**Background**

We build rice machinery in small series and sell it through dealers. Their customers are contractors who can no longer find drivers for the planting season. We need a driverless riding rice transplanter for six rows. It works with its seat empty, but a person can still ride on it and drive it by hand.

**Goals**

- Plant six rows 300 mm apart, with hills 180 mm apart, at 1.5 m/s.
- Set the hill spacing from 140 to 180 mm and the depth from 30 to 45 mm.
- Carry twenty wet seedling mats, 580 x 280 x 25 mm and 7 kg each.
- Follow its planned line within 50 mm.
- Raise the planting gear 450 mm to cross banks, and keep it level when the machine leans 6 degrees sideways.
- Work 4 hours before it needs fuel or charge. There is no mains power at the field.

**Constraints**

- 300 machines a year, at a factory cost of no more than USD 14,000.
- Mud and water up to 200 mm deep over a hardpan, with drag up to 30 % of the loaded weight.
- At least 380 mm clear above the hardpan under the middle of the machine.
- No more than 950 kg without mats.
- No more than 2.5 m wide on the road, and low enough for a 3.2 m shed door.
- A stop command, or loss of power or control, must stop the machine and hold it on a 15 degree field ramp.
- A person of 100 kg may sit on the seat or stand on any step.
- Farm staff must be able to replace wearing parts with hand tools.

The designer's answer:

**Loads taken from the field**

1. **Design weight.** I allow 825 kg for the machine, 140 kg of mats and a 100 kg rider: 1,065 kg, or 10.4 kN. Mud drag is then 3.1 kN, and the 15° ramp pulls with 2.7 kN.

2. **Diesel, not battery.** At 1.5 m/s the drag takes 4.7 kW at the wheels, or 6.7 kW at 70 % efficiency. Planting takes 1.7 kW (60 N m at 275 rpm) and the alternator about 1 kW. A bought 14.4 kW diesel covers this. A battery for 4 hours needs about 34 kWh for driving and planting alone. At USD 200 per kWh that is USD 6,800, half the cost aim.

**Driving through mud without dragging the belly**

3. **A high front axle.** A straight axle at the front hub's height puts the gearbox's lowest ear at 325 − 104 = 221 mm, and the brief asks for 380. I raise the axle to 560 mm and drive each wheel down through its kingpin by two bevel pairs. The gearbox then clears the hardpan by 456 mm.

4. **Reduction at the wheels.** The rear wheels have 79:18 spur stages and the front wheels 3:1 bevels, so the cross shafts stay at 17 mm hexagon. Both axles travel equally: 475 × 18/79 = 108.2 mm and 325/3 = 108.3 mm of radius per shaft turn. A limited-slip differential replaces a lock that nobody would be there to work.

5. **Pull.** The hydrostatic motor's 45 N m becomes 720 N m at the axle (4 × 4), which is 6.6 kN at the ground before losses. Each rear side clutch slips at 200 N m, or 878 N m at its wheel.

6. **Frame.** Two 40 x 60 x 6 tubes in S235 carry it. With mats, the planting unit weighs an estimated 289 kg and hangs about 0.9 m behind the rear hangers. That is 1.28 kN m per rail, or 95 MPa at the drilled section when at rest. Jolts, and fatigue at the welds, have yet to be worked out.

**Planting 500 hills a minute in each row**

7. **Two arms on a rotor.** A single crank arm would turn at 500 rpm. Two arms halve that, and the inertia forces fall to a quarter. Elliptical gears nod each arm up to 29° either way, which gives the needle its path.

8. **A sprung push rod.** A cam draws the rod back 16 mm and drops it near the bottom of the stroke. The spring then pushes the seedling out with 61 N, falling to 27 N on a rubber buffer.

9. **Feeding the mats.** The platform slides 280 mm, one mat width. A reversing screw of 28 mm lead moves it 14 mm per pick, and belts feed 14.8 mm at each end. I allow 600 N of sliding force, which needs 2.7 N m at the screw before friction.

10. **Protection from stones.** The planting clutch slips at 90 N m, below the cardan shaft's 120 N m and the hexagon shafts' 200 N m. A single jammed row can take all of it, so its needle, arm and sintered gears must be checked for that load.

**Keeping the unit at the right height and level**

11. **Lift.** Three links form a parallelogram. A 50/25 cylinder pulls on its diagonal with 20.6 kN at 14 MPa. The need is greatest at the bottom, where the cylinder is 645 mm long and its pivot stands 120 mm above that of the lower links: 2.84 kN × 645/120 = 15.3 kN.

12. **Levelling.** The unit swings on a 40 mm spindle. An actuator of 1,000 N on a 340 mm lever gives 340 N m. The mats at the end of the platform's stroke ask 84 × 9.81 × 0.14 = 115 N m, which leaves 225 N m for the platform's own weight and for lean.

13. **Depth.** Three floats ride on the mud. One lever shifts them 15 mm either way, and a sensor on the middle float controls the lift.

**Replacing the driver**

14. **Steering.** A hollow-shaft motor under the wheel gives 10 × 10.5 = 105 N m at the steering arm. I estimate 400 N m in stiff mud, so a hydraulic booster supplies the rest. Lock to lock, 72°, takes 1.3 s.

15. **Position.** Two antennas stand 1,180 mm apart on a crossbar above the tray racks. At that height a 1° lean moves them about 46 mm, nearly the whole tolerance, so the receiver includes an inertial unit.

16. **Stopping.** Stop button, remote and watchdog all open two relays in series, because a single relay with welded contacts would defeat all three. The engine stops, the transmission springs to neutral and a spring applies the brake. Holding the brake off takes 291 N × 0.14 m = 41 N m; the actuator gives 50 N m. Its clutch lets go without current. At each start the controller checks that both relays are open before it lets them close. If one has welded, it keeps the other open and the machine stays where it is.

17. **Cables and hoses.** The harness runs in conduit under the deck and along the upper link, with slack for the lift. Oil goes from the pump through the steering booster to the lift valve.

**Making**

- Gearbox and axle cases: sand-cast A356 with 2° draft, since 300 sets don't repay dies. Where all seats are parallel, they and the joint face are cut in one set-up.
- Rotary cases and planting arms: gravity die cast, at 1,800 to 3,600 of each a year.
- Elliptical gears, idlers, cam plates and yokes: sintered, since 7,200 elliptical gears a year repay a press tool.
- Drive shafts: sawn from tempered hexagon bar, with no splines to cut.
- Brackets: laser-cut plate. Frames: sawn and bent tube, welded and powder coated.
- Bonnet, deck and covers: vacuum-formed ASA with drafted sides. Tank and floats: rotationally moulded.
- Lanes and trays: injection moulded. Platform rails: extruded.
- Bought: engine, hydrostatic drive, bevel sets, clutches, brake, cylinder, actuators, steering unit, and all electronics but the actuators' circuit board.

**Assembly and service**

1. Weld and coat the frame.
2. Build the gearbox and axles as one unit, and raise it into the frame.
3. Add steering, racks, engine, battery, side frames and tank.
4. Pin on the lift links and fit the wheels.
5. Build and time the rotary cases on the bench, complete the planting unit and slide its spindle into the hitch.
6. Fit covers, guidance kit, wiring and hoses; test every stop.

Two bolts free the bonnet. Slots let the needles move 2.5 mm either way to take up wear. To change a push rod, the arm's cross pin is driven out and the arm comes off; three screws then free its cover and one the rod.

**Check against the brief**

- 1.5 m/s: to be tested. The hydrostatic motor needs 2,120 rpm; its pump turns at 2,560.
- Rows: met, 300 mm. Hill spacing: met on firm ground, to be tested in mud. A turn of the countershaft is 170 mm of travel, or 85 mm per hill at 1:1, so the change gearbox's steps of 1.4, 1.65, 1.88, 2.12 and 2.45 give 119, 140, 160, 180 and 208 mm without wheel slip. Slip shortens them all, and has to be measured before the ratios are fixed.
- Depth: to be tested. The needle tips reach about 15 to 45 mm below the floats' soles, so the deepest setting has no margin and the depth lever needs a longer slot.
- Twenty mats: met, twelve on the platform and eight in trays. The bed is about 1,110 mm long, so two fresh mats overhang it by 50 mm.
- Line within 50 mm: to be tested.
- Lift: met, 513 mm against 450. Levelling: the 8° each way covers the 6° asked, but the actuator's strength isn't shown until the platform's weight and the lean are in its sum.
- Four hours: to be tested. About 15 litres at 2.8 l/h gives 5.4 hours.
- Mud depth: met; the front hub cases clear 244 mm against 200. Drag: to be tested for grip; the drive gives 6.6 kN before losses against 3.1. Belly: met, 456 mm against 380.
- Mass: 825 kg is an estimate, to be weighed.
- Width: met, 2,221 mm of the 2,500 allowed, so guards and guide rail need no folding joints. Height: met, 2,873 mm over the aerials, for a 3,200 mm door.
- Stopping, and holding on the ramp: to be tested. The brake's rated 400 N m gives 3.7 kN against 2.7. Its maker has yet to be asked whether the spring's 200 N on a 140 mm arm brings out that torque.
- Rider: to be tested. 1,000 N on the rear step's outer tube puts 4.2 kN on each bracket bolt. Bending of the seat post behind them, and of the front steps' 25 mm tubes, is still to be calculated.
- Wearing parts with hand tools: met for needles, which are held by screws. Push rods also need a cross pin driven out, which is to be tested in the field.
- Cost: not costed. The diesel, sand castings, formed covers, hexagon shafts and fixed guards serve it, but a priced parts list must be held against the USD 14,000 before release.

A weak spot I accept: the line markers are set by hand, which matters only when a person drives. The push-rod springs I don't accept yet: they work close to their fatigue limit and need an endurance test, and a lower preload if they break.

Another I don't accept, and here the need is missed: the cameras have no separate obstacle sensor beside them, so the machine could run someone down with its seat empty. Before release it needs a sensor that detects people in its path, forward and in reverse, and trips the stop circuit in time to stop short of them. Its range has to be worked out from the stopping distance, down the ramp too, and its places so that it sees past the planting unit. Field trials have to show that it tells people from seedlings and banks, in rain and with mud on it. The model has no such sensor.

design.py (build123d, millimetres) builds the pieces and their assembly, and ends with product, the parts list, where each made piece names the folder of its shop programs. Part 1 of 7:

FILE: design.py
"""Driverless six-row riding rice transplanter. x forward, y left, z up; the origin lies on the hardpan under the rear axle."""

import math
from collections import defaultdict
from contextlib import contextmanager
from functools import cache, partial

from build123d import *


# ---- Main sizes
WHEELBASE, TRACK = 1050, 1200
FRONT_R, REAR_R = 325, 475
ROW_PITCH, ROWS = 300, 6
ROW_Y = [(k - (ROWS - 1) / 2) * ROW_PITCH for k in range(ROWS)]
SIDES, HAND = (-1, 1), {-1: "right", 1: "left"}

# ---- Standard parts and house sizes
HEX, PROPELLER_HEX, WHEEL_HEX, HEX_PLAY = 17, 22, 27, 0.1  # tempered bright hexagon bar to EN 10278 h11 for 200, 400 and 900 N m
CLEAR = {3: 3.4, 4: 4.5, 5: 5.5, 6: 6.6, 8: 9, 10: 11, 12: 13.5, 16: 17}  # ISO 273
PITCH = {3: 0.5, 4: 0.7, 5: 0.8, 6: 1, 8: 1.25, 10: 1.5, 12: 1.75, 16: 2}
BOLT_HEAD = {6: (10, 4), 8: (13, 5.3), 10: (16, 6.4), 12: (18, 7.5)}  # ISO 4017: across flats, height
NUT = {6: (10, 5.2, 7), 8: (13, 6.8, 9.2), 10: (16, 8.4, 11.4), 12: (18, 10.8, 14.4)}  # ISO 7040
TAPPING_D, TAPPING_PILOT, TAPPING_CLEAR = 4.8, 3.8, 5.5
BEARINGS = {"6800": (10, 19, 5), "6005": (25, 47, 12), "6806": (30, 42, 7), "6006": (30, 55, 13), "6008": (40, 68, 15), "NJ1008": (40, 68, 15), "DAC4074": (40, 74, 40)}
SEAT = {name: round(size[1] - (0.02 if size[1] > 45 else 0.01), 2) for name, size in BEARINGS.items()}  # ISO 286 N7 in aluminium, M7 for the thin rings
FLANGE_HOLES = [(x, y) for x in (-38, 38) for y in (-38, 38)]  # the M8 square that all cases share
COVER_WASHER = (6.4, 18, 1.6)  # ISO 7093
LEAD_IN, TRIM_GAP, EDGE_BREAK = 0.5, 0.15, 0.3
CAST_DRAFT, CAST_STOCK = 2, 2
DIE_DRAFT, DIE_STOCK = 2, 1
# Cut edges are broken before coating: small plates in the tumbler, plates that hands meet by a chamfer mill, other long pieces and castings by hand
# Screws in tapped holes go in with thread locker
# Gear and chain cases are packed with fluid grease and closed with flange sealant

# ---- Frame
RAIL, RAIL_Y, RAIL_Z, RAIL_X = (40, 60, 6), 377, 670, (20, 1720)
RAIL_TOP, RAIL_OUT = RAIL_Z + RAIL[1] / 2, RAIL_Y + RAIL[0] / 2
BEARER, BEARER_X = RAIL, (440, 800, 1340)
DECK_UNDER, DECK_SCREW_Y, NOSE_BEARER_X = RAIL_TOP + BEARER[1], 377, (1380, 1660)
HANGER_BOLTS, FOOT_BOLTS, PLATE_T = (-28, 28), [(-30, 0), (30, 0)], 6
AXLE_SLEEVE, SLEEVE, SLEEVE_PLAY = (20, 3), (14, 2.5), 0.25  # welded into the tubes and dressed flush, so that the bolts clamp solid steel
ENGINE_BEARER = (50, 15)
SEAT_TUBE, SEAT_BEARER, SEAT_RUNNER = (30, 30, 2.5), (30, 25, 2), (30, 40, 2)
SEAT_POST_X, SEAT_RAIL_X, SEAT_RAIL_TOP, SEAT_BOLTS = (190, 560), (-75, 630), 964, [(x, y) for x in (450, 510) for y in (-90, 90)]
COVER_UNDER, COVER_SCREW_Y = SEAT_RAIL_TOP + SEAT_BEARER[1], 330
BATTERY_AT, VALVE_AT, FUSE_BOX_AT, EARTH_AT = (330, -230), (330, 70), (330, 250), (395, -85)
TWO_BOLTS = [(-50, 0), (50, 0)]

# ---- Lift linkage
LINK_LENGTH, LINK_DROOP, LIFT_RANGE, LIFT_DROP = 580, 14, 54, 14  # up from the planting position, and down to the hardpan
LOWER_PIVOT, UPPER_PIVOT, CYLINDER_PIVOT = (40, 745), (40, 945), (40, 865)
TOWER_GAP, TOWER_T, PIN_D = 80, 8, 20
LOWER_LINK, UPPER_LINK, LINK_END = (50, 30, 5), (40, 70, 4), 24
LONG_PIN, SHORT_PIN = [(28, 5), (PIN_D - 0.06, 160)], [(28, 5), (PIN_D - 0.06, TOWER_GAP + 2 * TOWER_T)]
LOWER_BUSH, UPPER_BUSH, ROLL_BUSH = [(25.04, 31)], [(25.04, 79)], [(48.05, 77)]
ROLL_Z, ROLL_X, ROLL_RANGE, ROLL_ACTUATOR_Z, ROLL_LUG_X = 380, (-635, -555), 8, 720, -530
HITCH_WEB, LIFT_STROKE, PISTON_AT, DROP_STROKE = ((-584, 416), (-525, 565)), 135, 350, 26

# ---- Gearbox and axles
AXLE_Z, FLANGE_Y, HANGER_Y, FLANGE_T = 560, 110, 407, 10
AXLE_TUBE = (60, 5)
CASE_WALL, EAR_D, EAR_HEIGHT = 6, 24, 14
CASE_DOWEL, DOWEL_SLIP, DOWEL_POSITION = 6, 6.03, 0.04  # dowels are pressed into a case and slip into its cover; the zone that their holes are held to
FIRST_STAGE, SECOND_STAGE, FINAL_STAGE = (2, 17, 68), (2.5, 17, 68), (2.5, 18, 79)  # module, pinion, wheel
HST_CENTRES, COUNTER_CENTRES, FINAL_CENTRES = (m * (a + b) / 2 for m, a, b in (FIRST_STAGE, SECOND_STAGE, FINAL_STAGE))
COUNTER_Z = AXLE_Z + COUNTER_CENTRES
REAR_SHAFT_X = math.sqrt(FINAL_CENTRES ** 2 - (AXLE_Z - REAR_R) ** 2)
GEARBOX_SPLIT, GEARBOX_FLOOR, GEARBOX_HALF = 48, 44, 62
GEARBOX_LOBES = [(0, 0, 98), (HST_CENTRES, COUNTER_CENTRES, 52), (0, COUNTER_CENTRES, 81)]
GEARBOX_EARS, GEARBOX_DOWELS = [(-53, -92), (53, -92), (124, 33), (108, 162), (-57, 174), (-99, 53)], [(-100, -36), (52, 179)]
HST_BOLTS = [(HST_CENTRES, COUNTER_CENTRES + z) for z in (-36, 36)]
HST_PINION, COUNTER_WHEEL = [(38, 22)], [(140, 20), (35, 4), (30.01, 13)]
COUNTER_PINION, AXLE_WHEEL, DIFFERENTIAL_HEX = [(30.01, 13), (35, 3.5), (47.5, 28), (35, 32.5)], [(175, 25)], 46
BOX_LOBES, BOX_APEX, BOX_DEPTH, BOX_NECK, BOX_COVER_T = [(15, -15, 31), (15, 15, 31), (-15, 15, 31), (-15, -15, 31)], 38, 96, 82, 2
MITRE_BACK, MITRE_SOCKET = 40, 25  # from the apex to a mitre gear's bearing, and to the floor of its socket
SHAFT_Y = GEARBOX_SPLIT - GEARBOX_HALF - BOX_APEX  # the propeller and planting shafts
AXLE_BOX_R, AXLE_BOX_POSTS, AXLE_BOX_DEPTH, AXLE_BOX_NECK, PINION_SOCKET, PROPELLER_RATIO = 57, 74, 120, 112, 70, 24 / 15
AXLE_BOX_BOLTS, AXLE_BOX_Y = [(x, y) for x in (-60, 60) for y in (-36, 36)], GEARBOX_HALF - GEARBOX_SPLIT + AXLE_BOX_DEPTH
KINGPIN_Y = HANGER_Y + BOX_DEPTH - BOX_APEX
NECK_FLANGE, NECK_BOLTS = (86, 6), [(x, y) for x in (-25, 25) for y in (-25, 25)]
KINGPIN, NECK_CAP, NECK_SEAL = [(35, 11), (40.02, 37), (48, 19), NECK_FLANGE, (55.04, 29)], [(54.9, 29), NECK_FLANGE], (28, 47, 7)
KINGPIN_NUT, KINGPIN_PITCH, KINGPIN_THREAD, SWIVEL_SEAL = (35, 52, 8), 1.5, 8.5, (48, 65, 8)  # lock nut DIN 981 KM7
QUILL_HEX, QUILL_BORE, QUILL_SOCKET = 25, 20.5, 50  # the differential's cage drives the rear axle through a sleeve round the right half shaft
PLANTING_SHAFT_X, YOKE_PIN_X = (885, 75), 95
HUB_SPLIT, COVER_FLOOR, COVER_TOP, HUB_Y, HUB_LENGTH, CAP_BORE = 512, 6, 34, 548, 80, 58
KNUCKLE_R, KNUCKLE_FLOOR, KNUCKLE_DEPTH, KNUCKLE_TOP, KNUCKLE_NECK, KNUCKLE_RATIO, PINION_SEAT = 72, 74, 94, 128, 58, 3, 66
KNUCKLE_APEX = HUB_SPLIT - KINGPIN_Y
KNUCKLE_EARS, KNUCKLE_DOWELS = [(40, 69), (-69, 40), (-69, -40), (40, -69)], [(-21, 77), (-21, -77)]
LEVER_BOLTS = [(x, y) for x in (-46, 46) for y in (-30, 30)]
FINAL_LOBES, FINAL_FLOOR, FINAL_DEPTH = [(0, 0, 112), (FINAL_CENTRES, 0, 68)], 22, 42
FINAL_EARS, FINAL_DOWELS = [(x, s * y) for x, y in ((-104, 60), (10, 120), (149, 71)) for s in SIDES], [(-120, 0), (197, 0)]
FLANGE_DOWELS = [(0, -52), (0, 52)]  # they take the rear wheel's reaction through both faces of the side clutch
DIAMOND_HEAD, DIAMOND_LAND = (9.9, 10), 3  # the second pin of each pair is relieved toward the first, and takes up 0.15 mm each way in their distance
FINAL_PINION = [(30.01, 13), (36, 1), (50, 26), (36, 1), (30.01, 13)]
FINAL_WHEEL = [(40.01, 15), (48, 1.5), (202.5, 25), (48, 1.5), (40.01, 30)]

# ---- Wheels
WHEEL_HUB, DISC_T, SPIDER_T = [(46, 10), (70, 37), (60, 33)], 6, 10
FRONT_RIM_R, FRONT_RIM_WIDTH, RIM_T, FRONT_TREAD_R, FRONT_WIDTH, FRONT_LUGS = 282, 70, 4, 303, 92, 20
REAR_HOOP_R, REAR_HOOP, REAR_TYRE_D, REAR_WIDTH, REAR_LUGS, SPOKES = 410, (32, 3), 62, 100, 18, 3

# ---- Engine and hydrostatic drive
CRANK, HST_INPUT, BELT_Y = (1540, 620), (1245, 620), 280
ENGINE_PULLEY_D, HST_PULLEY_D, BELT_ROLLER_D, TENSIONER_Y = 100, 125, 100, 366
GROOVES, PULLEY_WIDTH, BELT_BACK = (-15, 0, 15), 50, 2.75  # ISO 4183 SPA
ENGINE_END, RADIATOR_X, RADIATOR_Z, FAN_D = -95, (-178, 52), (-18, 382), 190
ENGINE_MOUNTS, ENGINE_BED_Z, MOUNT_HEIGHT, MOUNT_STUD = [(x, y) for x in (-100, 100) for y in (-140, 180)], 520, 30, 28
ACTUATOR_LENGTH, ACTUATOR_STROKE, EYE_HEIGHT, CONTROL_LEVER, LEVER_T = 300, 100, 20, 100, 8
TRUNNION, BRAKE_CAM_Z = (HST_INPUT[0], 190, RAIL_TOP), RAIL_TOP - RAIL[1] - LEVER_T
BRAKE_SWING, BRAKE_CABLE_R, BRAKE_SPRING_R, BRAKE_SPRING = 20, 165, 140, (28, 3.2)
PEDAL_AT, PEDAL_ARM, PEDAL_CRANK, PEDAL_TILT, TREAD_BOLTS = (1235, -322, DECK_UNDER + 84), (-165, 110), 130, 35, [(0, -25), (0, 25)]
PILLOW_X, PILLOW_BOLTS = 130, [(0, -47.5), (0, 47.5)]

# ---- Steering; lengths run down the column from the wheel
STEERING_WHEEL_AT, STEERING_WHEEL_D, COLUMN_RAKE = (1110, 0, 1420), 390, 12
STEERING_RATIO, STEERING_LOCK, MOTOR_CLAMP = 10.5, 36, (-37, -153)
STEERING_FLANGE, STEERING_BOLTS = -760, [(x, y) for x in (-30, 30) for y in (-66, 66)]
PITMAN_Z, PITMAN_BALLS, KNUCKLE_BALL, ARM_T = -933, [(-125, -20), (-125, 20)], (100, 95), 10  # at full lock the inner wheel stands at 50 degrees and the outer at 36
BALL_D, BALL_HEIGHT, BALL_THREAD, TIE_ROD_BOW = 24, 21, 27, 28

# ---- Chain cases
CHAIN_PITCH, ROLLER_D, LINK_HALF, SPROCKET_TEETH = 12.7, 8.51, 5.9, 11  # ISO 606 08B-1
SPROCKET_R = CHAIN_PITCH / 2 / math.sin(math.pi / SPROCKET_TEETH)
SPROCKET, SPROCKET_SEAL = [(25.01, 15.8), (30, 25.5), (50, 7), (30, 25.5), (25.01, 15.8)], (25, 35, 4)
PLANT_CENTRES, FEED_CENTRES = 387, 11 * CHAIN_PITCH
PLANT_LEAF, FEED_LEAF, LEAF_T, LEAF_WIDTH, LEAF_RECESS = (180, 10), (60, 3), 0.8, 14, 2  # a tensioner's span, and how far it bows the slack run in
CHAIN_CASE_R, CHAIN_ROOM_R, CHAIN_CASE_HALF, CHAIN_CASE_WALL, POST_R = 38, 30.5, 45, 6, 11
CHAIN_CASE_Y = (-2 * ROW_PITCH, 0, 2 * ROW_PITCH)
CROSS_X, CROSS_Z = -770, 300  # the cross shaft that drives the three cases
ROTOR_X = CROSS_X - PLANT_CENTRES

# ---- Rotary cases; z runs outward from the middle of the chain case
GEAR_CENTRES, ROTOR_MODULE, ROTOR_TEETH, GEAR_WIDTH = 45, 2.5, 18, 10
ARM_RADIUS = 2 * GEAR_CENTRES
OVAL_TEETH, OVAL_ECCENTRICITY = 21, 0.25  # elliptical gears, each turning on a focus
ROTOR_THINNING, OVAL_THINNING = 0.06, 0.18  # of each tooth, for backlash
ARM_MEAN, NOD_PHASE = -26, 24  # the needle's mean attitude, and the case's angle at which it has it
ROTOR_ANGLE, SUN_ANGLE = 90, 2 * NOD_PHASE - ARM_MEAN + 180 / ROTOR_TEETH
ROTOR_SPLIT, ROTOR_HALF, ROTOR_R, ROTOR_WALL = 91, 24, 35.5, 3
SPUR_Z, OVAL_Z = 78, 91
ROTOR_EARS = [(x, y) for x in (-67, 67) for y in (-40, 40)]
IDLER_PINS, ARM_SHAFTS = [(-GEAR_CENTRES, 0), (GEAR_CENTRES, 0)], [(-ARM_RADIUS, 0), (ARM_RADIUS, 0)]
IDLER_POSITION = 0.02  # the zone of the idler pins' holes; these pins also dowel the two halves
SUN_HUB, SUN_DOGS, SUN_FLANGE_T = 30, 25, 4
SUN_GEAR = [(SUN_HUB + 0.01, SPUR_Z - CHAIN_CASE_HALF), (ROTOR_MODULE * (ROTOR_TEETH + 2), GEAR_WIDTH)]
GEAR_SEAT, GEAR_FLAT, BOND_PLAY = 16, 6.5, 0.05  # retaining compound fills the play of the flatted seats
ARM_SHAFT, ARM_SHAFT_Z = [(10, 7), (12.5, 3), (19, 11), (GEAR_SEAT - BOND_PLAY, 10.7), (11.95, 71.3)], 70
ROTOR_SHAFT_LENGTH = 2 * (ROTOR_SPLIT + ROTOR_HALF)

# ---- Planting arms; z = 0 is the row
CAM_BASE_R, ROD_STROKE, CAM_Z, CAM_SEAT, CAM_FLAT, CAM_PLATE_Z, CAM_T = 10, 16, 102, 16, 7, -17, 6
RELEASE_ANGLE, CAM_REST = -70, 50  # the case's angle at the cam's drop, 15 degrees before the needle is deepest; the cam's turn before it draws the rod back
ARM_R, ARM_ROOM_R, ARM_FACE, ARM_FLOOR, ARM_HUB_D, ARM_HUB_TOP, ARM_PIN_Z = 34.5, 31, -18, 8, 28, 23, 17
NOSE_LENGTH, NOSE_HALF, SPRING_SEAT, BUFFER_SEAT, BUFFER_T, SEAL_SEAT = 88, 11.5, 10, 67, 3.2, 84
YOKE_BLOCK, YOKE_HALF, YOKE_UNDER, YOKE_T, FOLLOWER_D = (36, 48), 7, -10.6, 3, 4  # with the rod drawn back
ARM_COVER_T, ARM_COVER_SCREWS, LID_D, LID_HOLE = 2, [(34, -19), (34, 19), (77, 0)], 60, 54
FELT_T, FELT_GAP = 2, 1.6
NEEDLE_TIP, NEEDLE_T, NEEDLE_BEVEL, NEEDLE_SCREWS, NEEDLE_SLIDE = 138, 2, 20, [(62, 12), (78, 12)], 2.5  # its slots set the bite, and take up wear
PUSH_ROD, PUSHER_T, ROD_SPRING = [(7.93, 90)], 4, (13, 1.4)
ROD_SPRING_COILS, ROD_SPRING_FREE = 12, 55  # 27 N on the buffer and 61 N cocked; shot-peened, for some five million strokes a season

# ---- Planting unit's frame
BEAM, BEAM_X, BEAM_LENGTH = (60, 60, 5), -685, 1880
BEAM_TOP, LUG_T = CROSS_Z + BEAM[1] / 2, 8
STAY, STAY_Y = (32, 4), 800
TOP_BAR, TOP_BAR_AT, TOP_BAR_LENGTH, SHOE_Y, SHOE_WIDTH = (30, 30, 2.5), (-515, 880), 1660, (-700, -230, 230, 700), 20
GUIDE_ARM, GUIDE_ARM_Y, GUIDE_BOLT_X = (30, 15, 2), (-880, -300, 300, 880), -885
ROLL_PLATE_T, ROLL_SPINDLE, ROLL_ROOT, ROLL_WASHER_T = 15, [(64, 5), (39.94, ROLL_X[1] - ROLL_X[0] + 0.3)], 3, 6
GUARD, GUARD_Z, GUARD_OUT, GUARD_END = (25, 2, 60), 277, 1098, -1040  # guards and guide rail do not fold for the road
MARKER_ROD, MARKER_Y, MARKER_PIVOT_Z, MARKER_RANGE = (12, 0, 18), 920, 365, (-13.6, 100)
MARKER_PATH = [(0, 20), (0, 80), (135, 415), (300, 535), (405, 645), (405, 680)]  # forward and up from its pivot
MARKER_ELBOW, MARKER_FINGER, FINGER_OPEN = 700, [(0, 0, 20), (0, 0, 120)], 153  # opened so far, the finger scribes the middle of the next pass, 1800 mm out
FEED_CASE_Y, FEED_Z = -125, CROSS_Z + FEED_CENTRES
CARDAN_ENDS = ((30, SHAFT_Y, COUNTER_Z), (-632, FEED_CASE_Y - CHAIN_CASE_HALF - BOX_COVER_T - BOX_APEX, FEED_Z))
SHUTTLE, SCREW_LEAD, NUT_Y, NUT_R, FEED_CAM_Y, POST_Y = 140, 28, 150, 22, 188, 366
FEED_CAM_HEX, FEED_CAM_ANGLE = 18.92, 126  # pressed onto the screw's 19 mm hexagon, so that a lobe has lifted the lever fully as the platform turns back
NUT_SCREWS, DRIVER_BOLTS, STRIP_U = [(0, -17), (0, 17)], (-90, -30, 30, 90), -4

# ---- Floats
DEPTH_SHAFT, DEPTH_AT, DEPTH_RANGE, DEPTH_SLOT_R = (25, 3), (-880, 228), 4.3, 200
FLOAT_ARM, FLOAT_PIVOT, FLOAT_TAIL, FLOAT_RANGE = (30, 20, 2), (-1080, 205.5), 68, (-7, 10.1)
FLOAT_ARM_RISE = math.degrees(math.atan2(DEPTH_AT[1] - FLOAT_PIVOT[1], DEPTH_AT[0] - FLOAT_PIVOT[0]))
MUD_Z, FLOAT_HEIGHT, FLOAT_WALL, FLOAT_SCREWS = 135, 45, 4, [(-22, 0), (22, 0)]
WELL_NUT_D, WELL_NUT_FLANGE, PLUNGER_AT, SENSOR_SCREWS = 9.5, 1, (55, 22), [(25, 0), (85, 0)]
FLOAT_PLAN = [(-150, 44, 25), (160, 44, 30), (210, 195, 40), (420, 195, 70), (480, 80, 70)]  # half, forward from the pivot

# ---- Seedling platform: u runs up the slope from the lip, n stands out of the bed
LIP, SLOPE = (-985, 352), 55  # the needles bite 14 mm off the mat, set in their slots and not by a lever
LANE_START, LANE_STRAIGHT, LANE_R, LANE_CURVE = 30, 830, 600, 28
RIB_HEIGHT, BED_T, DIVIDER_HEIGHT, RIB_Y = 4, 3, 30, (-125, -75, -25, 25, 75, 125)
BED_UNDER, RAIL_DEPTH = -RIB_HEIGHT - BED_T, 22
BEAD_D, CLAW_BORE, CLAW_MOUTH, BEAD_N, LOWER_BEAD_U, UPPER_BEAD_U, PORT_OFFSET = 16, 20, 13, -22, 43, 720, 24
MID_RAIL_U, TOP_RAIL_ANGLE, LANE_SCREW_Y = 440, 21, 100
FEED_ROLLER_D, ROLLER_BORE, ROLLER_SEAT, ROLLER_TEETH, ROLLER_U, ROLLER_N, BELT_WIDTH, BELT_Y_OFFSET, STUD_BITE = 40, 24, 25, 12, (160, 340), -28, 80, 62, 3
ROLLER_STUB, ROLLER_JOURNAL, JOURNAL_PIN = [(25.04, 20), (30, 3), (11.92, 12)], [(25.04, 30), (30, 42), (25.04, 30)], 15
LEVER_HUB, HANGER_T, HANGER_SCREW_U, ROLLER_END_GAP = [(44, 12), (48, 19.5)], 10, (100, 418), 4.3
FEED_LEVER, FEED_LEVER_ANGLE, FEED_SWING, FEED_SPRING_Y = 72, -83, 40, NUT_Y + 10  # a swing feeds the mats 14.8 mm
PLATFORM_HALF, SIDE_PLATE_T, BOARD_DEPTH, BOARD_WALL = ROWS * ROW_PITCH / 2, 3, 29, 3
LONG_RAIL_HALF = PLATFORM_HALF + SIDE_PLATE_T + BOARD_DEPTH - BOARD_WALL
BOARD = [(76, -12, 14), (140, -79, 25), (490, -60, 900), (880, -50, 500), (1095, -114, 14), (1158, -66, 16), (1040, 8, 300), (860, 42, 500), (500, 42, 900), (88, 30, 14)]
BOARD_RIB, BOARD_RIB_HALF, BOARD_RIB_HEIGHT = [(135, 4), (500, 15, 870), (857, 15, 470), (1030, -17)], 12, 3
RETAINER_U, RETAINER_N, RETAINER_Y = (130, 600), 52, 60
GUIDE_LENGTH, NEEDLE_SLOT, LAMP_STALK = 2120, 26, (16, 270)
MAT_WIDTH, MAT_T, SEEDLING_HEIGHT = 280, 25, 125

# ---- Deck and covers
SKIN, FLOOR_T, RUBBER_T = 4, 4, 4
DECK_TOP, FLOOR_X, DECK_HALF, DECK_NOSE, SKIRT_Z, SKIRT_DRAFT = DECK_UNDER + FLOOR_T, (740, 1361), 425, 1830, 620, 4
BONNET_SEAM, BONNET_TILT, PILLAR, PILLAR_Y = 1376, 5, (20, 20, 2), 197
BONNET_TOP = Pos(1450, 0, 1060) * Rot(0, BONNET_TILT, 0)
COWL_SEAM, BONNET_BOLT_REACH = BONNET_SEAM - BONNET_TOP.position.X, 65  # two bolts free the bonnet with its crown
BONNET_ROWS = [(760, 1105, 1785, 275), (930, 1115, 1746, 252), (1110, 1130, 1650, 212)]  # height, rear, front, half width
COWL_ROWS = [(0, -460, 200, 185), (100, -395, 110, 165), (190, -215, -20, 122)]
COWL_FLANGE, COWL_SCREWS = (-482, 227, -208, 208, 180), [(x, s * y) for x, y in ((20, 195), (190, 105)) for s in SIDES]
LENS = [(48, 850, 8), (150, 850, 70), (204, 925, 70), (186, 1014, 8), (88, 965, 120)]  # seen from the front
HEAD_LAMP_AT, HEAD_LAMP_D = (140, 955), 24
SLOT_WIDTH, SLOT_PITCH, SLOT_CUTTER, SLOT_DEPTH = 14, 24, 125, 10
VENTS = [(angles, 798 + SLOT_PITCH * k) for angles, rows in (((88, 79), 7), ((64, 60), 6)) for k in range(rows)]
GRILLE = [((1, -1), 846 + SLOT_PITCH * k) for k in range(5)]
DECK_MAT = [(1372, 288, 10), (1620, 288, 120), (1745, 215, 15), (1795, 250, 15), (1735, 405, 40), (1372, 405, 10)]
PAD_T, PAD_GROOVES = 10, (12, 28, 44)
DASH_PANEL, DASH_PANEL_AT, DASH_STEM = (76, 150, 9), [(-130, 0)], 20
COVER_HALF, COVER_PROFILE, PEDESTAL = 355, (110, 700, 755), (160, 640, 185)
COVER_GAP = 3  # between the rear cover's foot and the floor
SEAT_Z = COVER_UNDER + SEAT_RUNNER[1] + SKIN
TANK, TANK_AT, TANK_WALL, FILLER_X = (300, 220, 285), (615, -670, RAIL_TOP - RAIL[1]), 5, 90
FLUTE_D, FLUTE_X, FLUTE_Y = 50, (-70, 0, 70), 125
BATTERY, STRAP_WIDTH = (127, 238, 200), 25
HAND_LEVER_R, HAND_LEVER = 140, [(0, 0, 0), (0, 0, 330), (95, -30, 590)]
CENTRE_MARKER_AT, CENTRE_MARKER = (1802, 0, DECK_UNDER - 16), [(0, 0, 0), (0, 0, 70), (318, 0, 700)]

# ---- Side frames, of white tube; paths are in x and z
TUBE, STOUT_TUBE, COPE_SHORT = (25, 2, 50), (32, 2.5, 64), 6
SIDE_Y, STEP_X, STEP_Z, REAR_STEP_X = 827.5, (810, 1250), DECK_UNDER - TUBE[0] / 2, (-54, 610)
REAR_STEP_Y, REAR_STEP_Z = SIDE_Y - (TUBE[0] + STOUT_TUBE[0]) / 2, SEAT_RAIL_TOP + STOUT_TUBE[0] / 2
STEP_BOLT_Z = (810, 910)  # of the rear step's bracket on the seat post
HANDRAIL = [(115, 915), (125, 1090), (28, 1695), (305, 1695), (555, 940), (738, 715), (811, 443), (1148, 443), (1182, STEP_Z)]
MID_BAR_Z, BACK_BAR_Z, STAY_Z, FOOT_Y = 1193, 1590, (615, 675), RAIL_OUT + PLATE_T
CRADLE = [(345, REAR_STEP_Z), (415, 710), (515, STAY_Z[0])]
BRACKET_Z, PANEL_Z, PANEL_SCREW_Z, SWITCH_BOX_AT, RADIO_AT = 1415, 1450, (1475, 1545), (190, 1628), (170, 1510)

# ---- Spare seedling racks and arch
UPRIGHT_X, UPRIGHT_Y, UPRIGHT_TOP, HOOP_TOP, RACK_TIE_Z, FRONT_FOOT_Z = (1340, 1660), 620, 2530, 2273, 1560, 570
TRAY, TRAY_AT, TRAY_Z, TRAY_WALL, TRAY_DRAFT = (670, 340, 36), (1517, 815), [1118 + 345 * k for k in range(4)], 3, 3
TRAY_SCREW_Y, TRAY_ARM_T = (-110, 110), 2
SIDE_MARKER = [(1545, 722), (1790, 722), (1775, 540)]
ARCH, ARCH_HALF, UPRIGHT_CAP_T = (40, 25, 2), 645, 8

# ---- Guidance kit; in the control box x runs forward, y down and z toward the lid
BOX_AT, BOX_SIZE, BOX_WALL = (1510, STOUT_TUBE[0] / 2 + PLATE_T - UPRIGHT_Y, 1160), (440, 240, 105), 3
BOX_BOLTS, LID_SCREWS = [(x, y) for x in (-120, 110) for y in (-100, 100)], [(x, y) for x in (-209, 209) for y in (-109, 109)]
STANDOFF, GLAND_X, GLAND_Z = 12, [-185 + 26 * k for k in range(15)], 45
PCB, PCB_AT, PLUG_Y, PCB_HOLES = (190, 100, 1.6), (-100, 10), 34, [(x, y) for x in (-89, 0, 89) for y in (-44, 44)]
OUTLETS = [(66, -40), (50, -40)]  # the board's 12 V plugs for the computer and the receiver
COMPUTER, COMPUTER_AT, RECEIVER, RECEIVER_AT = (100, 130, 50), (58, 0), (80, 110, 42), (162, 0)
ANTENNA_Y, DOME_Y, CAMERA_Y, HORN_Y, STUB_Y, WHIP_Y, HORN_DROP = 590, -120, 200, 300, 440, (120, 250, 360), 350
ARCH_HOLES = (-UPRIGHT_Y, UPRIGHT_Y, -ANTENNA_Y, ANTENNA_Y, DOME_Y, CAMERA_Y, HORN_Y, STUB_Y, *WHIP_Y)


# ======== Features
ADD, CUT, KEEP = Mode.ADD, Mode.SUBTRACT, Mode.INTERSECT
X, Y, Z = Vector(1, 0, 0), Vector(0, 1, 0), Vector(0, 0, 1)
ORIGIN = [(0, 0)]


def sin(angle):
    return math.sin(math.radians(angle))


def cos(angle):
    return math.cos(math.radians(angle))


def tan(angle):
    return math.tan(math.radians(angle))


def polar(r, angle, about=(0, 0)):
    return (about[0] + r * cos(angle), about[1] + r * sin(angle))


def grid(xs, ys):
    return [(x, y) for x in xs for y in ys]


def pose(origin, z=Z, x=None):
    """A place by its origin, its z axis and its x axis."""
    z = Vector(z).normalized()
    x = Vector(x) if x is not None else X if abs(z.X) < 0.99 else Y
    return Location(Plane(Vector(origin), x - z * x.dot(z), z))


def way(at, along=Z):
    """Where a direction of a placed piece points."""
    return (at * Pos(along)).position - at.position


def spot(at, x=0, y=0, z=0):
    return (at * Pos(x, y, z)).position


def outline(corners):
    """A face through corners (x, y) or (x, y, radius)."""
    edges, ends = [], []
    for before, here, after in zip(corners[-1:] + corners[:-1], corners, corners[1:] + corners[:1]):
        p = Vector(*here[:2])
        a, b = ((Vector(*q[:2]) - p).normalized() for q in (before, after))
        r, half = here[2] if len(here) > 2 else 0, a.get_angle(b) / 2
        ends.append((p + a * r / tan(half), p + b * r / tan(half)))
        if r:
            edges.append(Edge.make_three_point_arc(ends[-1][0], p + (a + b).normalized() * (r / sin(half) - r), ends[-1][1]))
    edges += [Edge.make_line(a[1], b[0]) for a, b in zip(ends, ends[1:] + ends[:1]) if (a[1] - b[0]).length > 1e-6]
    return upward(Face(Wire(edges)))


def upward(face):
    return face if face.normal_at().Z > 0 else -face


def oblong(x0, x1, y0, y1, r=0):
    return outline([(x0, y0, r), (x1, y0, r), (x1, y1, r), (x0, y1, r)])


def disc(d, at=(0, 0)):
    return Face(Wire.make_circle(d / 2, Plane((*at, 0))))


def hexagon(flats):
    return outline([polar(flats / 2 / cos(30), 60 * k) for k in range(6)])


def hull(lobes, grow=0):
    """The face that a band round the circles (x, y, r) encloses; they are listed anticlockwise."""
    if len(lobes) == 1:
        return disc(2 * (lobes[0][2] + grow), lobes[0][:2])
    pairs = list(zip(lobes, lobes[1:] + lobes[:1]))
    normals = [math.degrees(math.atan2(b[1] - a[1], b[0] - a[0]) - math.acos((a[2] - b[2]) / math.dist(a[:2], b[:2]))) for a, b in pairs]
    edges = []
    for k, (a, b) in enumerate(pairs):
        wrap = (normals[k] - normals[k - 1]) % 360
        edges.append(Edge.make_three_point_arc(*(polar(a[2] + grow, normals[k] - wrap * f, a) for f in (1, 0.5, 0))))
        edges.append(Edge.make_line(polar(a[2] + grow, normals[k], a), polar(b[2] + grow, normals[k], b)))
    return upward(Face(Wire(edges)))


def prism(face, z0, z1, mode=ADD, draft=0, on=Plane.XY):
    """Extrudes a sketch from z0 to z1 above a plane; with draft it narrows toward z1."""
    sketch = face if z1 > z0 else -face
    reach = Z * (z1 - z0)
    solid = Solid.extrude_taper(sketch, reach, draft) if draft else Solid.extrude(sketch, reach)
    if draft and solid.center().dot(reach) < 0:
        solid = solid.mirror(Plane.XY)
    solid = (on.location if isinstance(on, Plane) else on) * Pos(0, 0, z0) * solid
    if mode != Mode.PRIVATE:
        add(solid, mode=mode)
    return solid


def block(x0, x1, y0, y1, z0, z1, r=0, mode=ADD):
    return prism(oblong(x0, x1, y0, y1, r), z0, z1, mode)


def bosses(d, points, z0, z1, mode=ADD, draft=0, on=Plane.XY):
    """Round bosses, d across at z0."""
    end = d / 2 - abs(z1 - z0) * tan(draft)
    planes = [Plane((*p, z0), X, Z * (z1 - z0)) for p in points]
    solids = [Solid.make_cone(d / 2, end, abs(z1 - z0), p) if draft else Solid.make_cylinder(d / 2, abs(z1 - z0), p) for p in planes]
    add([(on.location if isinstance(on, Plane) else on) * s for s in solids], mode=mode)


def holes(d, points, z0, z1, on=Plane.XY):
    bosses(d, points, z0, z1, CUT, on=on)


def spun(profile, mode=ADD, points=ORIGIN, on=Plane.XY):
    """Revolves a section of corners (r, z) about the plane's normal at each point."""
    solid = Solid.revolve(Plane.XZ * outline(profile), 360, Axis.Z)
    add([(on.location if isinstance(on, Plane) else on) * Pos(*p) * solid for p in points], mode=mode)


def tapped(d, points, z0, z1, on=Plane.XY):
    """Blind tapped holes: thread from z0 to z1, and the tap drill two pitches further."""
    s, core = math.copysign(1, z1 - z0), (d - PITCH[d]) / 2
    floor = z1 + s * 2 * PITCH[d]
    spun([(0, z0), (d / 2, z0), (d / 2, z1), (core, z1), (core, floor), (0, floor + s * core * tan(20))], CUT, points, on)


def seats(d, points, z0, z1, on=Plane.XY):
    """Bored seats with a lead-in at z0 and a shoulder at z1."""
    s = math.copysign(LEAD_IN, z1 - z0)
    spun([(0, z0), (d / 2 + LEAD_IN, z0), (d / 2, z0 + s), (d / 2, z1), (0, z1)], CUT, points, on)


def stepped(steps):
    """The outside of a turned piece, (r, z) from z = 0, of steps (diameter, length); each outer edge is chamfered."""
    points, z = [], 0
    for k, (d, length) in enumerate(steps):
        edge = min(LEAD_IN, length / 3)
        rises, falls = k == 0 or steps[k - 1][0] < d - 2 * edge, k == len(steps) - 1 or steps[k + 1][0] < d - 2 * edge
        points += [(d / 2 - edge, z), (d / 2, z + edge)] if rises else [(d / 2, z)]
        z += length
        points += [(d / 2, z - edge), (d / 2 - edge, z)] if falls else [(d / 2, z)]
    return points


def span(steps):
    return sum(length for _, length in steps)


def turned(steps, bore=0):
    top = span(steps)
    inside = [(bore / 2 + LEAD_IN, top), (bore / 2, top - LEAD_IN), (bore / 2, LEAD_IN), (bore / 2 + LEAD_IN, 0)] if bore else [(0, top), (0, 0)]
    spun(stepped(steps) + inside)


def hex_bore(flats, z0, z1):
    prism(hexagon(flats + HEX_PLAY), z0, z1, CUT)


def hex_lead(flats):
    """A chamfer on the drilled bore that reaches past the hexagon's corners."""
    return round(flats / 2 / cos(30) - flats / 2 + LEAD_IN, 1)


def broached(flats, length):
    """A hexagon right through, with a lead-in at both ends."""
    hex_bore(flats, 0, length)
    r, lead = flats / 2, hex_lead(flats)
    spun([(0, 0), (r + lead, 0), (r, lead), (r, length - lead), (r + lead, length), (0, length)], CUT)


def flank(r, module, backlash):
    """Half an involute tooth (20 degrees) on a pitch radius r that points along +x, from root to tip."""
    base, root, tip = r * cos(20), r - 1.25 * module, r + module - 0.02
    unrolled = lambda at: math.tan(a := math.acos(min(base / at, 1))) - a
    half = lambda at: math.degrees((math.pi * module / 2 - backlash) / (2 * r) + unrolled(r) - unrolled(at))
    low = max(base, root)
    radii = [root] * (root < base) + [low + (tip - low) * f for f in (0, 0.1, 0.3, 0.6, 1)]
    return [polar(at, -half(at)) for at in radii]


def toothed(teeth):
    """A gear's face from its teeth, each a rising and a falling flank."""
    edges = []
    for (rise, fall), (following, _) in zip(teeth, teeth[1:] + teeth[:1]):
        for side in (rise, fall):
            edges += [Edge.make_line(*side[:2])] * (len(side) == 6) + [Edge.make_three_point_arc(*side[-5:-2]), Edge.make_three_point_arc(*side[-3:])]
        edges += [Edge.make_line(rise[-1], fall[-1]), Edge.make_line(fall[0], following[0])]
    return upward(Face(Wire(edges)))


def spur(module, count, backlash=0.15):
    """A spur gear with a tooth on +x."""
    half = flank(module * count / 2, module, backlash)
    return toothed([[[Vector(x, s * y).rotate(Axis.Z, 360 * k / count) for x, y in half] for s in (1, -1)] for k in range(count)])


def rim_of(steps):
    """From where to where the largest step runs."""
    k = steps.index(max(steps))
    return span(steps[:k]), span(steps[:k + 1])


def hobbed(steps, module, count, backlash=0.15):
    prism(pierced(disc(module * (count + 4)), spur(module, count, backlash)), *rim_of(steps), CUT)


def room(face, z0, z1, radius=3, mode=CUT, draft=CAST_DRAFT):
    """A drafted hollow (or body) whose far edge is rounded."""
    solid = prism(face, z0, z1, Mode.PRIVATE, draft)
    add(solid.fillet(radius, solid.edges().group_by(Axis.Z)[-1]), mode=mode)


def box_tube(size, length):
    """Rectangular tube (w, h, wall) along z."""
    w, h, wall = size
    block(-w / 2, w / 2, -h / 2, h / 2, 0, length, 1.5 * wall)
    block(wall - w / 2, w / 2 - wall, wall - h / 2, h / 2 - wall, 0, length, 0.5 * wall, CUT)


def round_tube(size, length):
    bosses(size[0], ORIGIN, 0, length)
    holes(size[0] - 2 * size[1], ORIGIN, 0, length)


def bent(size, corners):
    """Tube or rod (d, wall, bend radius) through its corner points."""
    d, wall, radius = size
    points, edges = [Vector(p) for p in corners], []
    start = points[0]
    for before, p, after in zip(points, points[1:], points[2:]):
        a, b = (before - p).normalized(), (after - p).normalized()
        half = a.get_angle(b) / 2
        edges.append(Edge.make_line(start, p + a * radius / tan(half)))
        start = p + b * radius / tan(half)
        edges.append(Edge.make_three_point_arc(p + a * radius / tan(half), p + (a + b).normalized() * (radius / sin(half) - radius), start))
    plane = Plane(points[0], z_dir=points[1] - points[0])
    section = Face(Wire.make_circle(d / 2, plane), [Wire.make_circle(d / 2 - wall, plane)] if wall else [])
    sweep(section, Wire(edges + [Edge.make_line(start, points[-1])]))


def bend_radius(t):
    return 1.5 * t


def allowance(t, angle=90):
    return math.radians(abs(angle)) * (bend_radius(t) + 0.43 * t)


def folded(flat, t, bends):
    """Sheet from its flat. A bend (x, angle) starts at that x and folds up all that lies further from x = 0."""
    r, far, solids = bend_radius(t), 3000, []
    strip = lambda a, b: (flat & oblong(min(a, b), max(a, b), -far, far)).faces()
    for x, angle in bends:
        s = math.copysign(1, x)
        end, pivot = x + s * allowance(t, angle), Axis((x, 0, t + r), (0, -s, 0))
        for zone in strip(x, end):
            box = zone.bounding_box()
            solids.append(Solid.revolve(Plane.YZ.offset(x) * oblong(box.min.Y, box.max.Y, 0, t), angle, pivot))
        solids += [Solid.extrude(f, Z * t).translate((x - end, 0, 0)).rotate(pivot, angle) for f in strip(end, s * far)]
    xs = [x for x, _ in bends]
    solids += [Solid.extrude(f, Z * t) for f in strip(min(xs) if min(xs) < 0 else -far, max(xs) if max(xs) > 0 else far)]
    add(solids)


def leg(x, t, height):
    """Where in the flat a height lies on the square flange whose bend starts at x."""
    return x + math.copysign(allowance(t) + height - t - bend_radius(t), x)


def pierced(face, *cuts):
    """A flat less its holes, each (d, points) or a face."""
    tools = [f for c in cuts for f in ([disc(c[0], p) for p in c[1]] if isinstance(c, tuple) else [c])]
    return upward(face.cut(*tools).faces()[0])


# ======== Standard parts
@cache
def make_bolt(d, length):
    with BuildPart() as p:
        prism(hexagon(BOLT_HEAD[d][0]), 0, BOLT_HEAD[d][1])
        spun([(0, 0), (d / 2, 0), (d / 2, 0.6 - length), (d / 2 - 0.6, -length), (0, -length)])
    return p.part


@cache
def make_screw(d, length):
    head, key = {3: (5.5, 2.5), 4: (7, 3), 5: (8.5, 4), 6: (10, 5), 8: (13, 6)}[d]  # ISO 4762
    with BuildPart() as p:
        spun([(0, d), (head / 2, d), (head / 2, 0), (d / 2, 0), (d / 2, 0.5 - length), (d / 2 - 0.5, -length), (0, -length)])
        prism(hexagon(key), 0.45 * d, d, CUT)
    return p.part


@cache
def make_tapping_screw(length):
    with BuildPart() as p:
        spun([(0, 4), (3, 4), (4.55, 2.3), (4.55, 0), (TAPPING_D / 2, 0), (TAPPING_D / 2, 3.8 - length), (0.5, -length), (0, -length)])
        prism(hexagon(3.5), 1.8, 4, CUT)
    return p.part


@cache
def make_nut(d):
    flats, body, height = NUT[d]
    with BuildPart() as p:
        prism(hexagon(flats), 0, body)
        bosses(0.88 * flats, ORIGIN, body, height)
        holes(d, ORIGIN, 0, height)
    return p.part


@cache
def make_dowel(d, length):
    with BuildPart() as p:
        turned([(d, length)])
    return p.part


@cache
def make_diamond_pin(length):
    """A round shank to press in, and a head that bears on two lands, toward +x and -x."""
    d, head = DIAMOND_HEAD
    ridge = DIAMOND_LAND / 2 + math.sqrt(d ** 2 - DIAMOND_LAND ** 2) / 2 * tan(30)
    with BuildPart() as p:
        turned([(10.01, length - head), DIAMOND_HEAD])
        for s in SIDES:
            prism(outline([(0, s * ridge), *[(x, s * y) for x, y in ((6, ridge - 6 * tan(30)), (6, 6), (-6, 6), (-6, ridge - 6 * tan(30)))]]), length - head, length, CUT)
    return p.part


def ball_track(name, play=0):
    """The inner ring's section, with the balls as a ridge."""
    bore, outside, width = BEARINGS[name]
    land, crest = ((bore + share * (outside - bore)) / 2 + play for share in (0.32, 0.6))
    low, high = 0.3 * width - play, 0.7 * width + play
    return [(0, 0), (land, 0), *[(land, low), (crest, low), (crest, high), (land, high)] * (bore > 25), (land, width), (0, width)]


@cache
def make_inner_ring(name):
    with BuildPart() as p:
        spun(ball_track(name))
        holes(BEARINGS[name][0], ORIGIN, 0, BEARINGS[name][2])
    return p.part


@cache
def make_outer_ring(name):
    with BuildPart() as p:
        bosses(BEARINGS[name][1], ORIGIN, 0, BEARINGS[name][2])
        spun(ball_track(name, 0.05), CUT)
    return p.part


# ======== Frame: tubes run along z
TOP_VIEW = Plane((0, 0, 0), Z, Y)  # on a tube's +y wall: along its length, and across it


def rail_sleeves():
    return (("Axle sleeve", AXLE_SLEEVE, [x + d for x in (REAR_SHAFT_X, WHEELBASE) for d in HANGER_BOLTS]),
            ("Long sleeve", SLEEVE, [x + d for x in (*STEP_X, UPRIGHT_X[0]) for d, _ in FOOT_BOLTS]))


@cache
def make_frame_rail():
    start = RAIL_X[0]
    with BuildPart() as p:
        box_tube(RAIL, RAIL_X[1] - start)
        for _, size, xs in rail_sleeves():
            holes(size[0] + SLEEVE_PLAY, [(0, x - start) for x in xs], -30, 30, Plane.YZ)
    return p.part


def sleeve(size, length):
    with BuildPart() as p:
        round_tube(size, length)
    return p.part


@cache
def make_axle_sleeve():
    return sleeve(AXLE_SLEEVE, RAIL[0])


@cache
def make_long_sleeve():
    return sleeve(SLEEVE, RAIL[0])


@cache
def make_middle_sleeve():
    return sleeve(SLEEVE, SEAT_TUBE[1])


@cache
def make_short_sleeve():
    return sleeve(SLEEVE, ARCH[1])


def bearer(size, length, pilots=(), bolt=0, bolted=(), pilot=TAPPING_PILOT, sleeved=()):
    """A tube with holes for screws in its top wall, and holes for bolts or their sleeves right through."""
    with BuildPart() as p:
        box_tube(size, length)
        if pilots:
            holes(pilot, grid(pilots, [0]), 0, size[1], TOP_VIEW)
        if bolt:
            holes(CLEAR[bolt], grid(bolted, [0]), -size[1], size[1], TOP_VIEW)
        if sleeved:
            holes(SLEEVE[0] + SLEEVE_PLAY, grid(sleeved, [0]), -size[1], size[1], TOP_VIEW)
    return p.part


@cache
def make_cross_member():
    return bearer(BEARER, 2 * RAIL_OUT, [RAIL_OUT + s * DECK_SCREW_Y for s in SIDES], pilot=6)


@cache
def make_rear_cross_member():
    return bearer(RAIL, 2 * RAIL_OUT, bolt=10, bolted=[RAIL_OUT + SHAFT_Y + y for _, y in PILLOW_BOLTS])


@cache
def make_nose_bearer():
    length = NOSE_BEARER_X[1] - NOSE_BEARER_X[0]
    return bearer(BEARER, length, [30, length - 30], pilot=6)


@cache
def make_engine_bearer():
    w, h = ENGINE_BEARER
    with BuildPart() as p:
        block(-w / 2, w / 2, -h / 2, h / 2, 0, 2 * RAIL_OUT)
        holes(CLEAR[10], [(RAIL_OUT + y, 0) for y in (ENGINE_MOUNTS[0][1], ENGINE_MOUNTS[1][1], TENSIONER_Y)], -h, h, TOP_VIEW)
    return p.part


@cache
def make_seat_post():
    return bearer(SEAT_TUBE, SEAT_RAIL_TOP - SEAT_TUBE[1] - RAIL_TOP)


@cache
def make_step_post():
    return bearer(SEAT_TUBE, SEAT_RAIL_TOP - SEAT_TUBE[1] - RAIL_TOP, sleeved=[z - RAIL_TOP for z in STEP_BOLT_Z])


@cache
def make_seat_rail():
    return bearer(SEAT_TUBE, SEAT_RAIL_X[1] - SEAT_RAIL_X[0], sleeved=[x - SEAT_RAIL_X[0] for x in REAR_STEP_X])


@cache
def make_seat_bearer():
    return bearer(SEAT_BEARER, 2 * RAIL_OUT, [RAIL_OUT + s * COVER_SCREW_Y for s in SIDES])


@cache
def make_seat_runner():
    return bearer(SEAT_RUNNER, SEAT_POST_X[1] - SEAT_POST_X[0] + 30, sleeved=[x - SEAT_POST_X[0] + 15 for x, _ in SEAT_BOLTS[::2]])


@cache
def make_engine_hanger():
    """In x and z about the engine's bed."""
    top = RAIL_TOP - 10 - ENGINE_BED_Z
    with BuildPart() as p:
        prism(outline([(-130, -50, 12), (135, -50, 12), (170, 20, 12), (170, top, 8), (-130, top, 8)]), 0, PLATE_T)
        block(-70, 50, 10, 95, 0, PLATE_T, 25, CUT)
        holes(CLEAR[8], [(UPRIGHT_X[1] - CRANK[0] + x, FRONT_FOOT_Z - ENGINE_BED_Z) for x, _ in FOOT_BOLTS], 0, PLATE_T)
    return p.part


def steering_bracket_flat():
    """The flange stands upright on the cross member's front face."""
    centre = spot(COLUMN, z=STEERING_FLANGE + bend_radius(PLATE_T))
    start = (BEARER_X[2] + BEARER[0] / 2 - bend_radius(PLATE_T) - centre.X) / cos(COLUMN_RAKE)
    flat = pierced(oblong(-48, start + 70, -85, 85, 6), hull([(-80, 0, 49), (0, 0, 49)]), (CLEAR[8], STEERING_BOLTS))
    return flat, PLATE_T, [(start, 90 - COLUMN_RAKE)]


def sheet_piece(flat, t, bends):
    with BuildPart() as p:
        folded(flat, t, bends)
    return p.part


@cache
def make_steering_bracket():
    return sheet_piece(*steering_bracket_flat())


@cache
def make_speed_anchor():
    with BuildPart() as p:
        prism(outline([(-14, -14, 10), (100, -30, 4), (100, 30, 4), (-14, 14, 10)]), 0, LEVER_T)
        holes(8, ORIGIN, 0, LEVER_T)
    return p.part


@cache
def make_brake_anchor():
    with BuildPart() as p:
        prism(outline([(-14, -14, 10), (240, -45, 4), (240, 45, 4), (-14, 14, 10)]), 0, LEVER_T)
        holes(8, [(0, 0), (BRAKE_SPRING_R - CONTROL_LEVER, 0)], 0, LEVER_T)
    return p.part


@cache
def make_equipment_tray():
    with BuildPart() as p:
        block(-85, 85, -RAIL_Y, RAIL_Y, 0, PLATE_T, 6)
        holes(6, [(x, y) for _, y in (VALVE_AT, FUSE_BOX_AT) for x, _ in TWO_BOLTS] + [(EARTH_AT[0] - BATTERY_AT[0], EARTH_AT[1])], 0, PLATE_T)
        for s in SIDES:
            block(s * 64, s * 72, BATTERY_AT[1] - 15, BATTERY_AT[1] + 15, 0, PLATE_T, 2, CUT)
    return p.part


@cache
def make_tank_shelf():
    with BuildPart() as p:
        block(25 - TANK[0] / 2, TANK[0] / 2 - 58, -TANK[1] / 2, -RAIL_Y + 12 - TANK_AT[1], 0, PLATE_T, 10)
    return p.part


# ======== Lift linkage
def hitch_pin(pivot):
    return polar(LINK_LENGTH, 180 + LINK_DROOP, pivot)


def about(origin, corners):
    return [(x - origin[0], y - origin[1], *r) for x, y, *r in corners]


@cache
def make_tower_plate():
    near, far = PILLOW_X - RAIL[0] / 2, PILLOW_X + RAIL[0] / 2
    with BuildPart() as p:
        prism(outline(about(LOWER_PIVOT, [(10, 712, 20), (near, 712), (near, DECK_UNDER), (far, DECK_UNDER), (205, 930), (205, SEAT_RAIL_TOP), (110, SEAT_RAIL_TOP), (70, 978, 20), (10, 978, 25)])), 0, TOWER_T)
        holes(PIN_D + 0.2, about(LOWER_PIVOT, [LOWER_PIVOT, UPPER_PIVOT, CYLINDER_PIVOT]), 0, TOWER_T)
    return p.part


def link(size):
    with BuildPart() as p:
        box_tube(size, LINK_LENGTH + 2 * LINK_END)
        holes(25, [(LINK_END, 0), (LINK_END + LINK_LENGTH, 0)], -50, 50, TOP_VIEW)
    return p.part

@cache
def make_lower_link():
    return link(LOWER_LINK)


@cache
def make_upper_link():
    return link(UPPER_LINK)


@cache
def make_link_tie():
    with BuildPart() as p:
        block(-70, 70, -72, 72, 0, PLATE_T, 6)
    return p.part


def bush(steps, bore):
    with BuildPart() as p:
        turned(steps, bore)
    return p.part


@cache
def make_lower_bush():
    return bush(LOWER_BUSH, PIN_D)


@cache
def make_upper_bush():
    return bush(UPPER_BUSH, PIN_D)


@cache
def make_roll_bush():
    return bush(ROLL_BUSH, 40)


def pin(steps, thread=8):
    with BuildPart() as p:
        turned(steps)
        tapped(thread, ORIGIN, span(steps), span(steps) - 2.5 * thread)
    return p.part


@cache
def make_long_pin():
    return pin(LONG_PIN)


@cache
def make_short_pin():
    return pin(SHORT_PIN)


@cache
def make_hitch_plate():
    x, z = hitch_pin(LOWER_PIVOT)
    rise, low = UPPER_PIVOT[1] - LOWER_PIVOT[1], ROLL_Z - 38 - z
    with BuildPart() as p:
        prism(outline([(-32, rise + 30, 25), (32, rise + 30, 25), (32, -45, 40), (ROLL_X[1] + 10 - x, low, 10), (ROLL_X[0] + 8 - x, low, 6), (ROLL_X[0] + 8 - x, low + 80, 10), (-32, -45, 40)]), 0, TOWER_T)
        holes(PIN_D + 0.2, [(0, 0), (0, rise)], 0, TOWER_T)
    return p.part


@cache
def make_hitch_web():
    with BuildPart() as p:
        block(0, round(math.dist(*HITCH_WEB)), -TOWER_GAP / 2, TOWER_GAP / 2, 0, PLATE_T, 3)
    return p.part


@cache
def make_roll_housing():
    length = ROLL_X[1] - ROLL_X[0]
    with BuildPart() as p:
        block(-TOWER_GAP / 2, TOWER_GAP / 2, -33, 33, 0, length)
        seats(48, ORIGIN, length, 0)
    return p.part


@cache
def make_hitch_ear():
    with BuildPart() as p:
        prism(outline([(-42, -25), (15, -15, 10), (15, 15, 10), (-42, 25)]), 0, LEVER_T)
        holes(8, ORIGIN, 0, LEVER_T)
    return p.part


def cylinder_length():
    return math.dist(CYLINDER_PIVOT, hitch_pin(LOWER_PIVOT))


@cache
def make_lift_cylinder():
    end = PISTON_AT + DROP_STROKE
    with BuildPart() as p:
        bosses(38, ORIGIN, -39.5, 39.5)
        bosses(30, ORIGIN, 12, 60, on=Plane.YZ)
        bosses(60, ORIGIN, 60, end + 29, on=Plane.YZ)
        holes(25.1, ORIGIN, end, end + 29, Plane.YZ)
        holes(50.1, ORIGIN, end - 35 - LIFT_STROKE, end, Plane.YZ)
        holes(PIN_D + 0.05, ORIGIN, -40, 40)
    return p.part


@cache
def make_piston_rod():
    eye = [(cylinder_length(), 0)]
    with BuildPart() as p:
        bosses(38, eye, -39.5, 39.5)
        bosses(25, ORIGIN, PISTON_AT, eye[0][0] - 12, on=Plane.YZ)
        bosses(50, ORIGIN, PISTON_AT - 35, PISTON_AT, on=Plane.YZ)
        holes(PIN_D + 0.05, eye, -40, 40)
    return p.part


@cache
def make_lift_valve():
    with BuildPart() as p:
        block(-62, 62, -30, 30, 0, 10, 6)
        block(-36, 36, -30, 30, 10, 75, 4)
        across(disc(40, (0, 48)), -85, 85)
        holes(CLEAR[6], TWO_BOLTS, 0, 10)
    return p.part


# ======== Cast cases: each half is open at z = 0 and closed toward +z
def case_casting(lobes, floor, ears, pads, top, stock=0, neck=None):
    """pads: (d, points) of the bearing bosses, which end at top. neck: (length, half width, height) of a boss on +x."""
    grow = stock * tan(CAST_DRAFT)
    with BuildPart() as p:
        room(hull(lobes, grow), -stock, floor + CASE_WALL, 4, ADD)
        for ear in ears:
            root = hull(lobes, -2 * CASE_WALL).outer_wire().closest_points(Vertex(*ear, 0))[0]
            prism(hull([(root.X, root.Y, 0.75 * EAR_D), (*ear, EAR_D / 2)], grow), -stock, min(EAR_HEIGHT, floor + 2), draft=CAST_DRAFT)
        for d, points in pads:
            bosses(d, points, floor, top + stock, draft=CAST_DRAFT)
        if neck:
            prism(oblong(8, neck[0] + 4.6, -neck[1] - grow, neck[1] + grow, 3), -stock, neck[2] + stock, draft=CAST_DRAFT)
        room(hull(lobes, grow - CASE_WALL), -stock, floor)
    return p.part


def bearing_seats(name, points, floor, through=0):
    width = BEARINGS[name][2]
    seats(SEAT[name], points, floor, floor + width)
    if through:
        holes(through, points, floor + width, floor + 40)


def joint_holes(ears, dowel_ears, threaded):
    holes(8 if threaded else CLEAR[8], ears, 0, EAR_HEIGHT)
    holes(CASE_DOWEL if threaded else DOWEL_SLIP, dowel_ears, 0, EAR_HEIGHT)


def handed(points, side):
    return [(x, -side * y, *rest) for x, y, *rest in points][::-side]


def gearbox_casting(side, stock=0):
    pads = [(128, handed([(0, 0), (0, COUNTER_CENTRES)], side)), (96, handed([(HST_CENTRES, COUNTER_CENTRES)], side)) if side > 0 else (162, ORIGIN)]
    return case_casting(handed(GEARBOX_LOBES, side), GEARBOX_FLOOR, handed(GEARBOX_EARS + GEARBOX_DOWELS, side), pads, GEARBOX_HALF, stock)


@cache
def make_right_gearbox_half():
    shafts = [(0, 0), (0, COUNTER_CENTRES)]
    with BuildPart() as p:
        add(gearbox_casting(-1))
        bearing_seats("6006", shafts, GEARBOX_FLOOR, 46)
        holes(8, [(x, y + COUNTER_CENTRES) for x, y in FLANGE_HOLES] + AXLE_BOX_BOLTS, GEARBOX_FLOOR, GEARBOX_HALF)
        joint_holes(GEARBOX_EARS, GEARBOX_DOWELS, False)
    return p.part


@cache
def make_left_gearbox_half():
    with BuildPart() as p:
        add(gearbox_casting(1))
        bearing_seats("6006", ORIGIN, GEARBOX_FLOOR, 46)
        bearing_seats("6006", [(0, -COUNTER_CENTRES)], GEARBOX_FLOOR)
        holes(46, [(0, -COUNTER_CENTRES)], GEARBOX_FLOOR, GEARBOX_FLOOR + 13.5)
        holes(42, [(HST_CENTRES, -COUNTER_CENTRES)], GEARBOX_FLOOR, GEARBOX_HALF)
        holes(8, FLANGE_HOLES + handed(HST_BOLTS, 1), GEARBOX_FLOOR, GEARBOX_HALF)
        joint_holes(handed(GEARBOX_EARS, 1), handed(GEARBOX_DOWELS, 1), True)
    return p.part


def bevel_box_casting(stock=0):
    grow, top = stock * tan(CAST_DRAFT), BOX_DEPTH + stock
    with BuildPart() as p:
        prism(hull(BOX_LOBES, grow), -stock, top, draft=CAST_DRAFT)
        for x, y in FLANGE_HOLES:
            prism(hull([(x / 2, y / 2, 14), (x, y, 12)], grow), -stock, top, draft=CAST_DRAFT)
        prism(oblong(10, BOX_NECK + 4, -35 - grow, 35 + grow, 2.9), -stock, 2 * BOX_APEX - 2, draft=CAST_DRAFT)
        room(hull(BOX_LOBES, grow - CASE_WALL), -stock, BOX_APEX + MITRE_BACK)
    return p.part


@cache
def make_bevel_box():
    with BuildPart() as p:
        add(bevel_box_casting())
        block(BOX_NECK, BOX_NECK + 10, -50, 50, 0, BOX_DEPTH, mode=CUT)
        bearing_seats("6006", ORIGIN, BOX_APEX + MITRE_BACK, 46)
        seats(SEAT["6006"], [(0, BOX_APEX)], BOX_NECK, MITRE_BACK, Plane.YZ)
        tapped(6, [(y, BOX_APEX + z) for y, z in NECK_BOLTS], BOX_NECK, BOX_NECK - 14, Plane.YZ)
        holes(51, [(0, BOX_APEX)], 20, MITRE_BACK, Plane.YZ)
        holes(CLEAR[8], FLANGE_HOLES, 0, BOX_DEPTH)
    return p.part


def knuckle_casting(stock=0):
    return case_casting([(0, 0, KNUCKLE_R)], KNUCKLE_FLOOR, KNUCKLE_EARS + KNUCKLE_DOWELS, [(88, ORIGIN)], KNUCKLE_DEPTH, stock, (KNUCKLE_TOP, KNUCKLE_NECK, KNUCKLE_DEPTH))


@cache
def make_knuckle():
    kingpin, swivel = [(0, KNUCKLE_APEX)], KNUCKLE_TOP - BEARINGS["DAC4074"][2]
    with BuildPart() as p:
        add(knuckle_casting())
        block(KNUCKLE_TOP, KNUCKLE_TOP + 10, -60, 60, 0, KNUCKLE_DEPTH, mode=CUT)
        bearing_seats("6008", ORIGIN, KNUCKLE_FLOOR, CAP_BORE)
        seats(SEAT["DAC4074"], kingpin, KNUCKLE_TOP, swivel, Plane.YZ)
        seats(SEAT["6006"], kingpin, swivel, PINION_SEAT, Plane.YZ)
        holes(44, kingpin, 50, PINION_SEAT, Plane.YZ)
        tapped(8, [(y, KNUCKLE_APEX + z) for y, z in LEVER_BOLTS], KNUCKLE_TOP, KNUCKLE_TOP - 18, Plane.YZ)
        joint_holes(KNUCKLE_EARS, KNUCKLE_DOWELS, True)
    return p.part
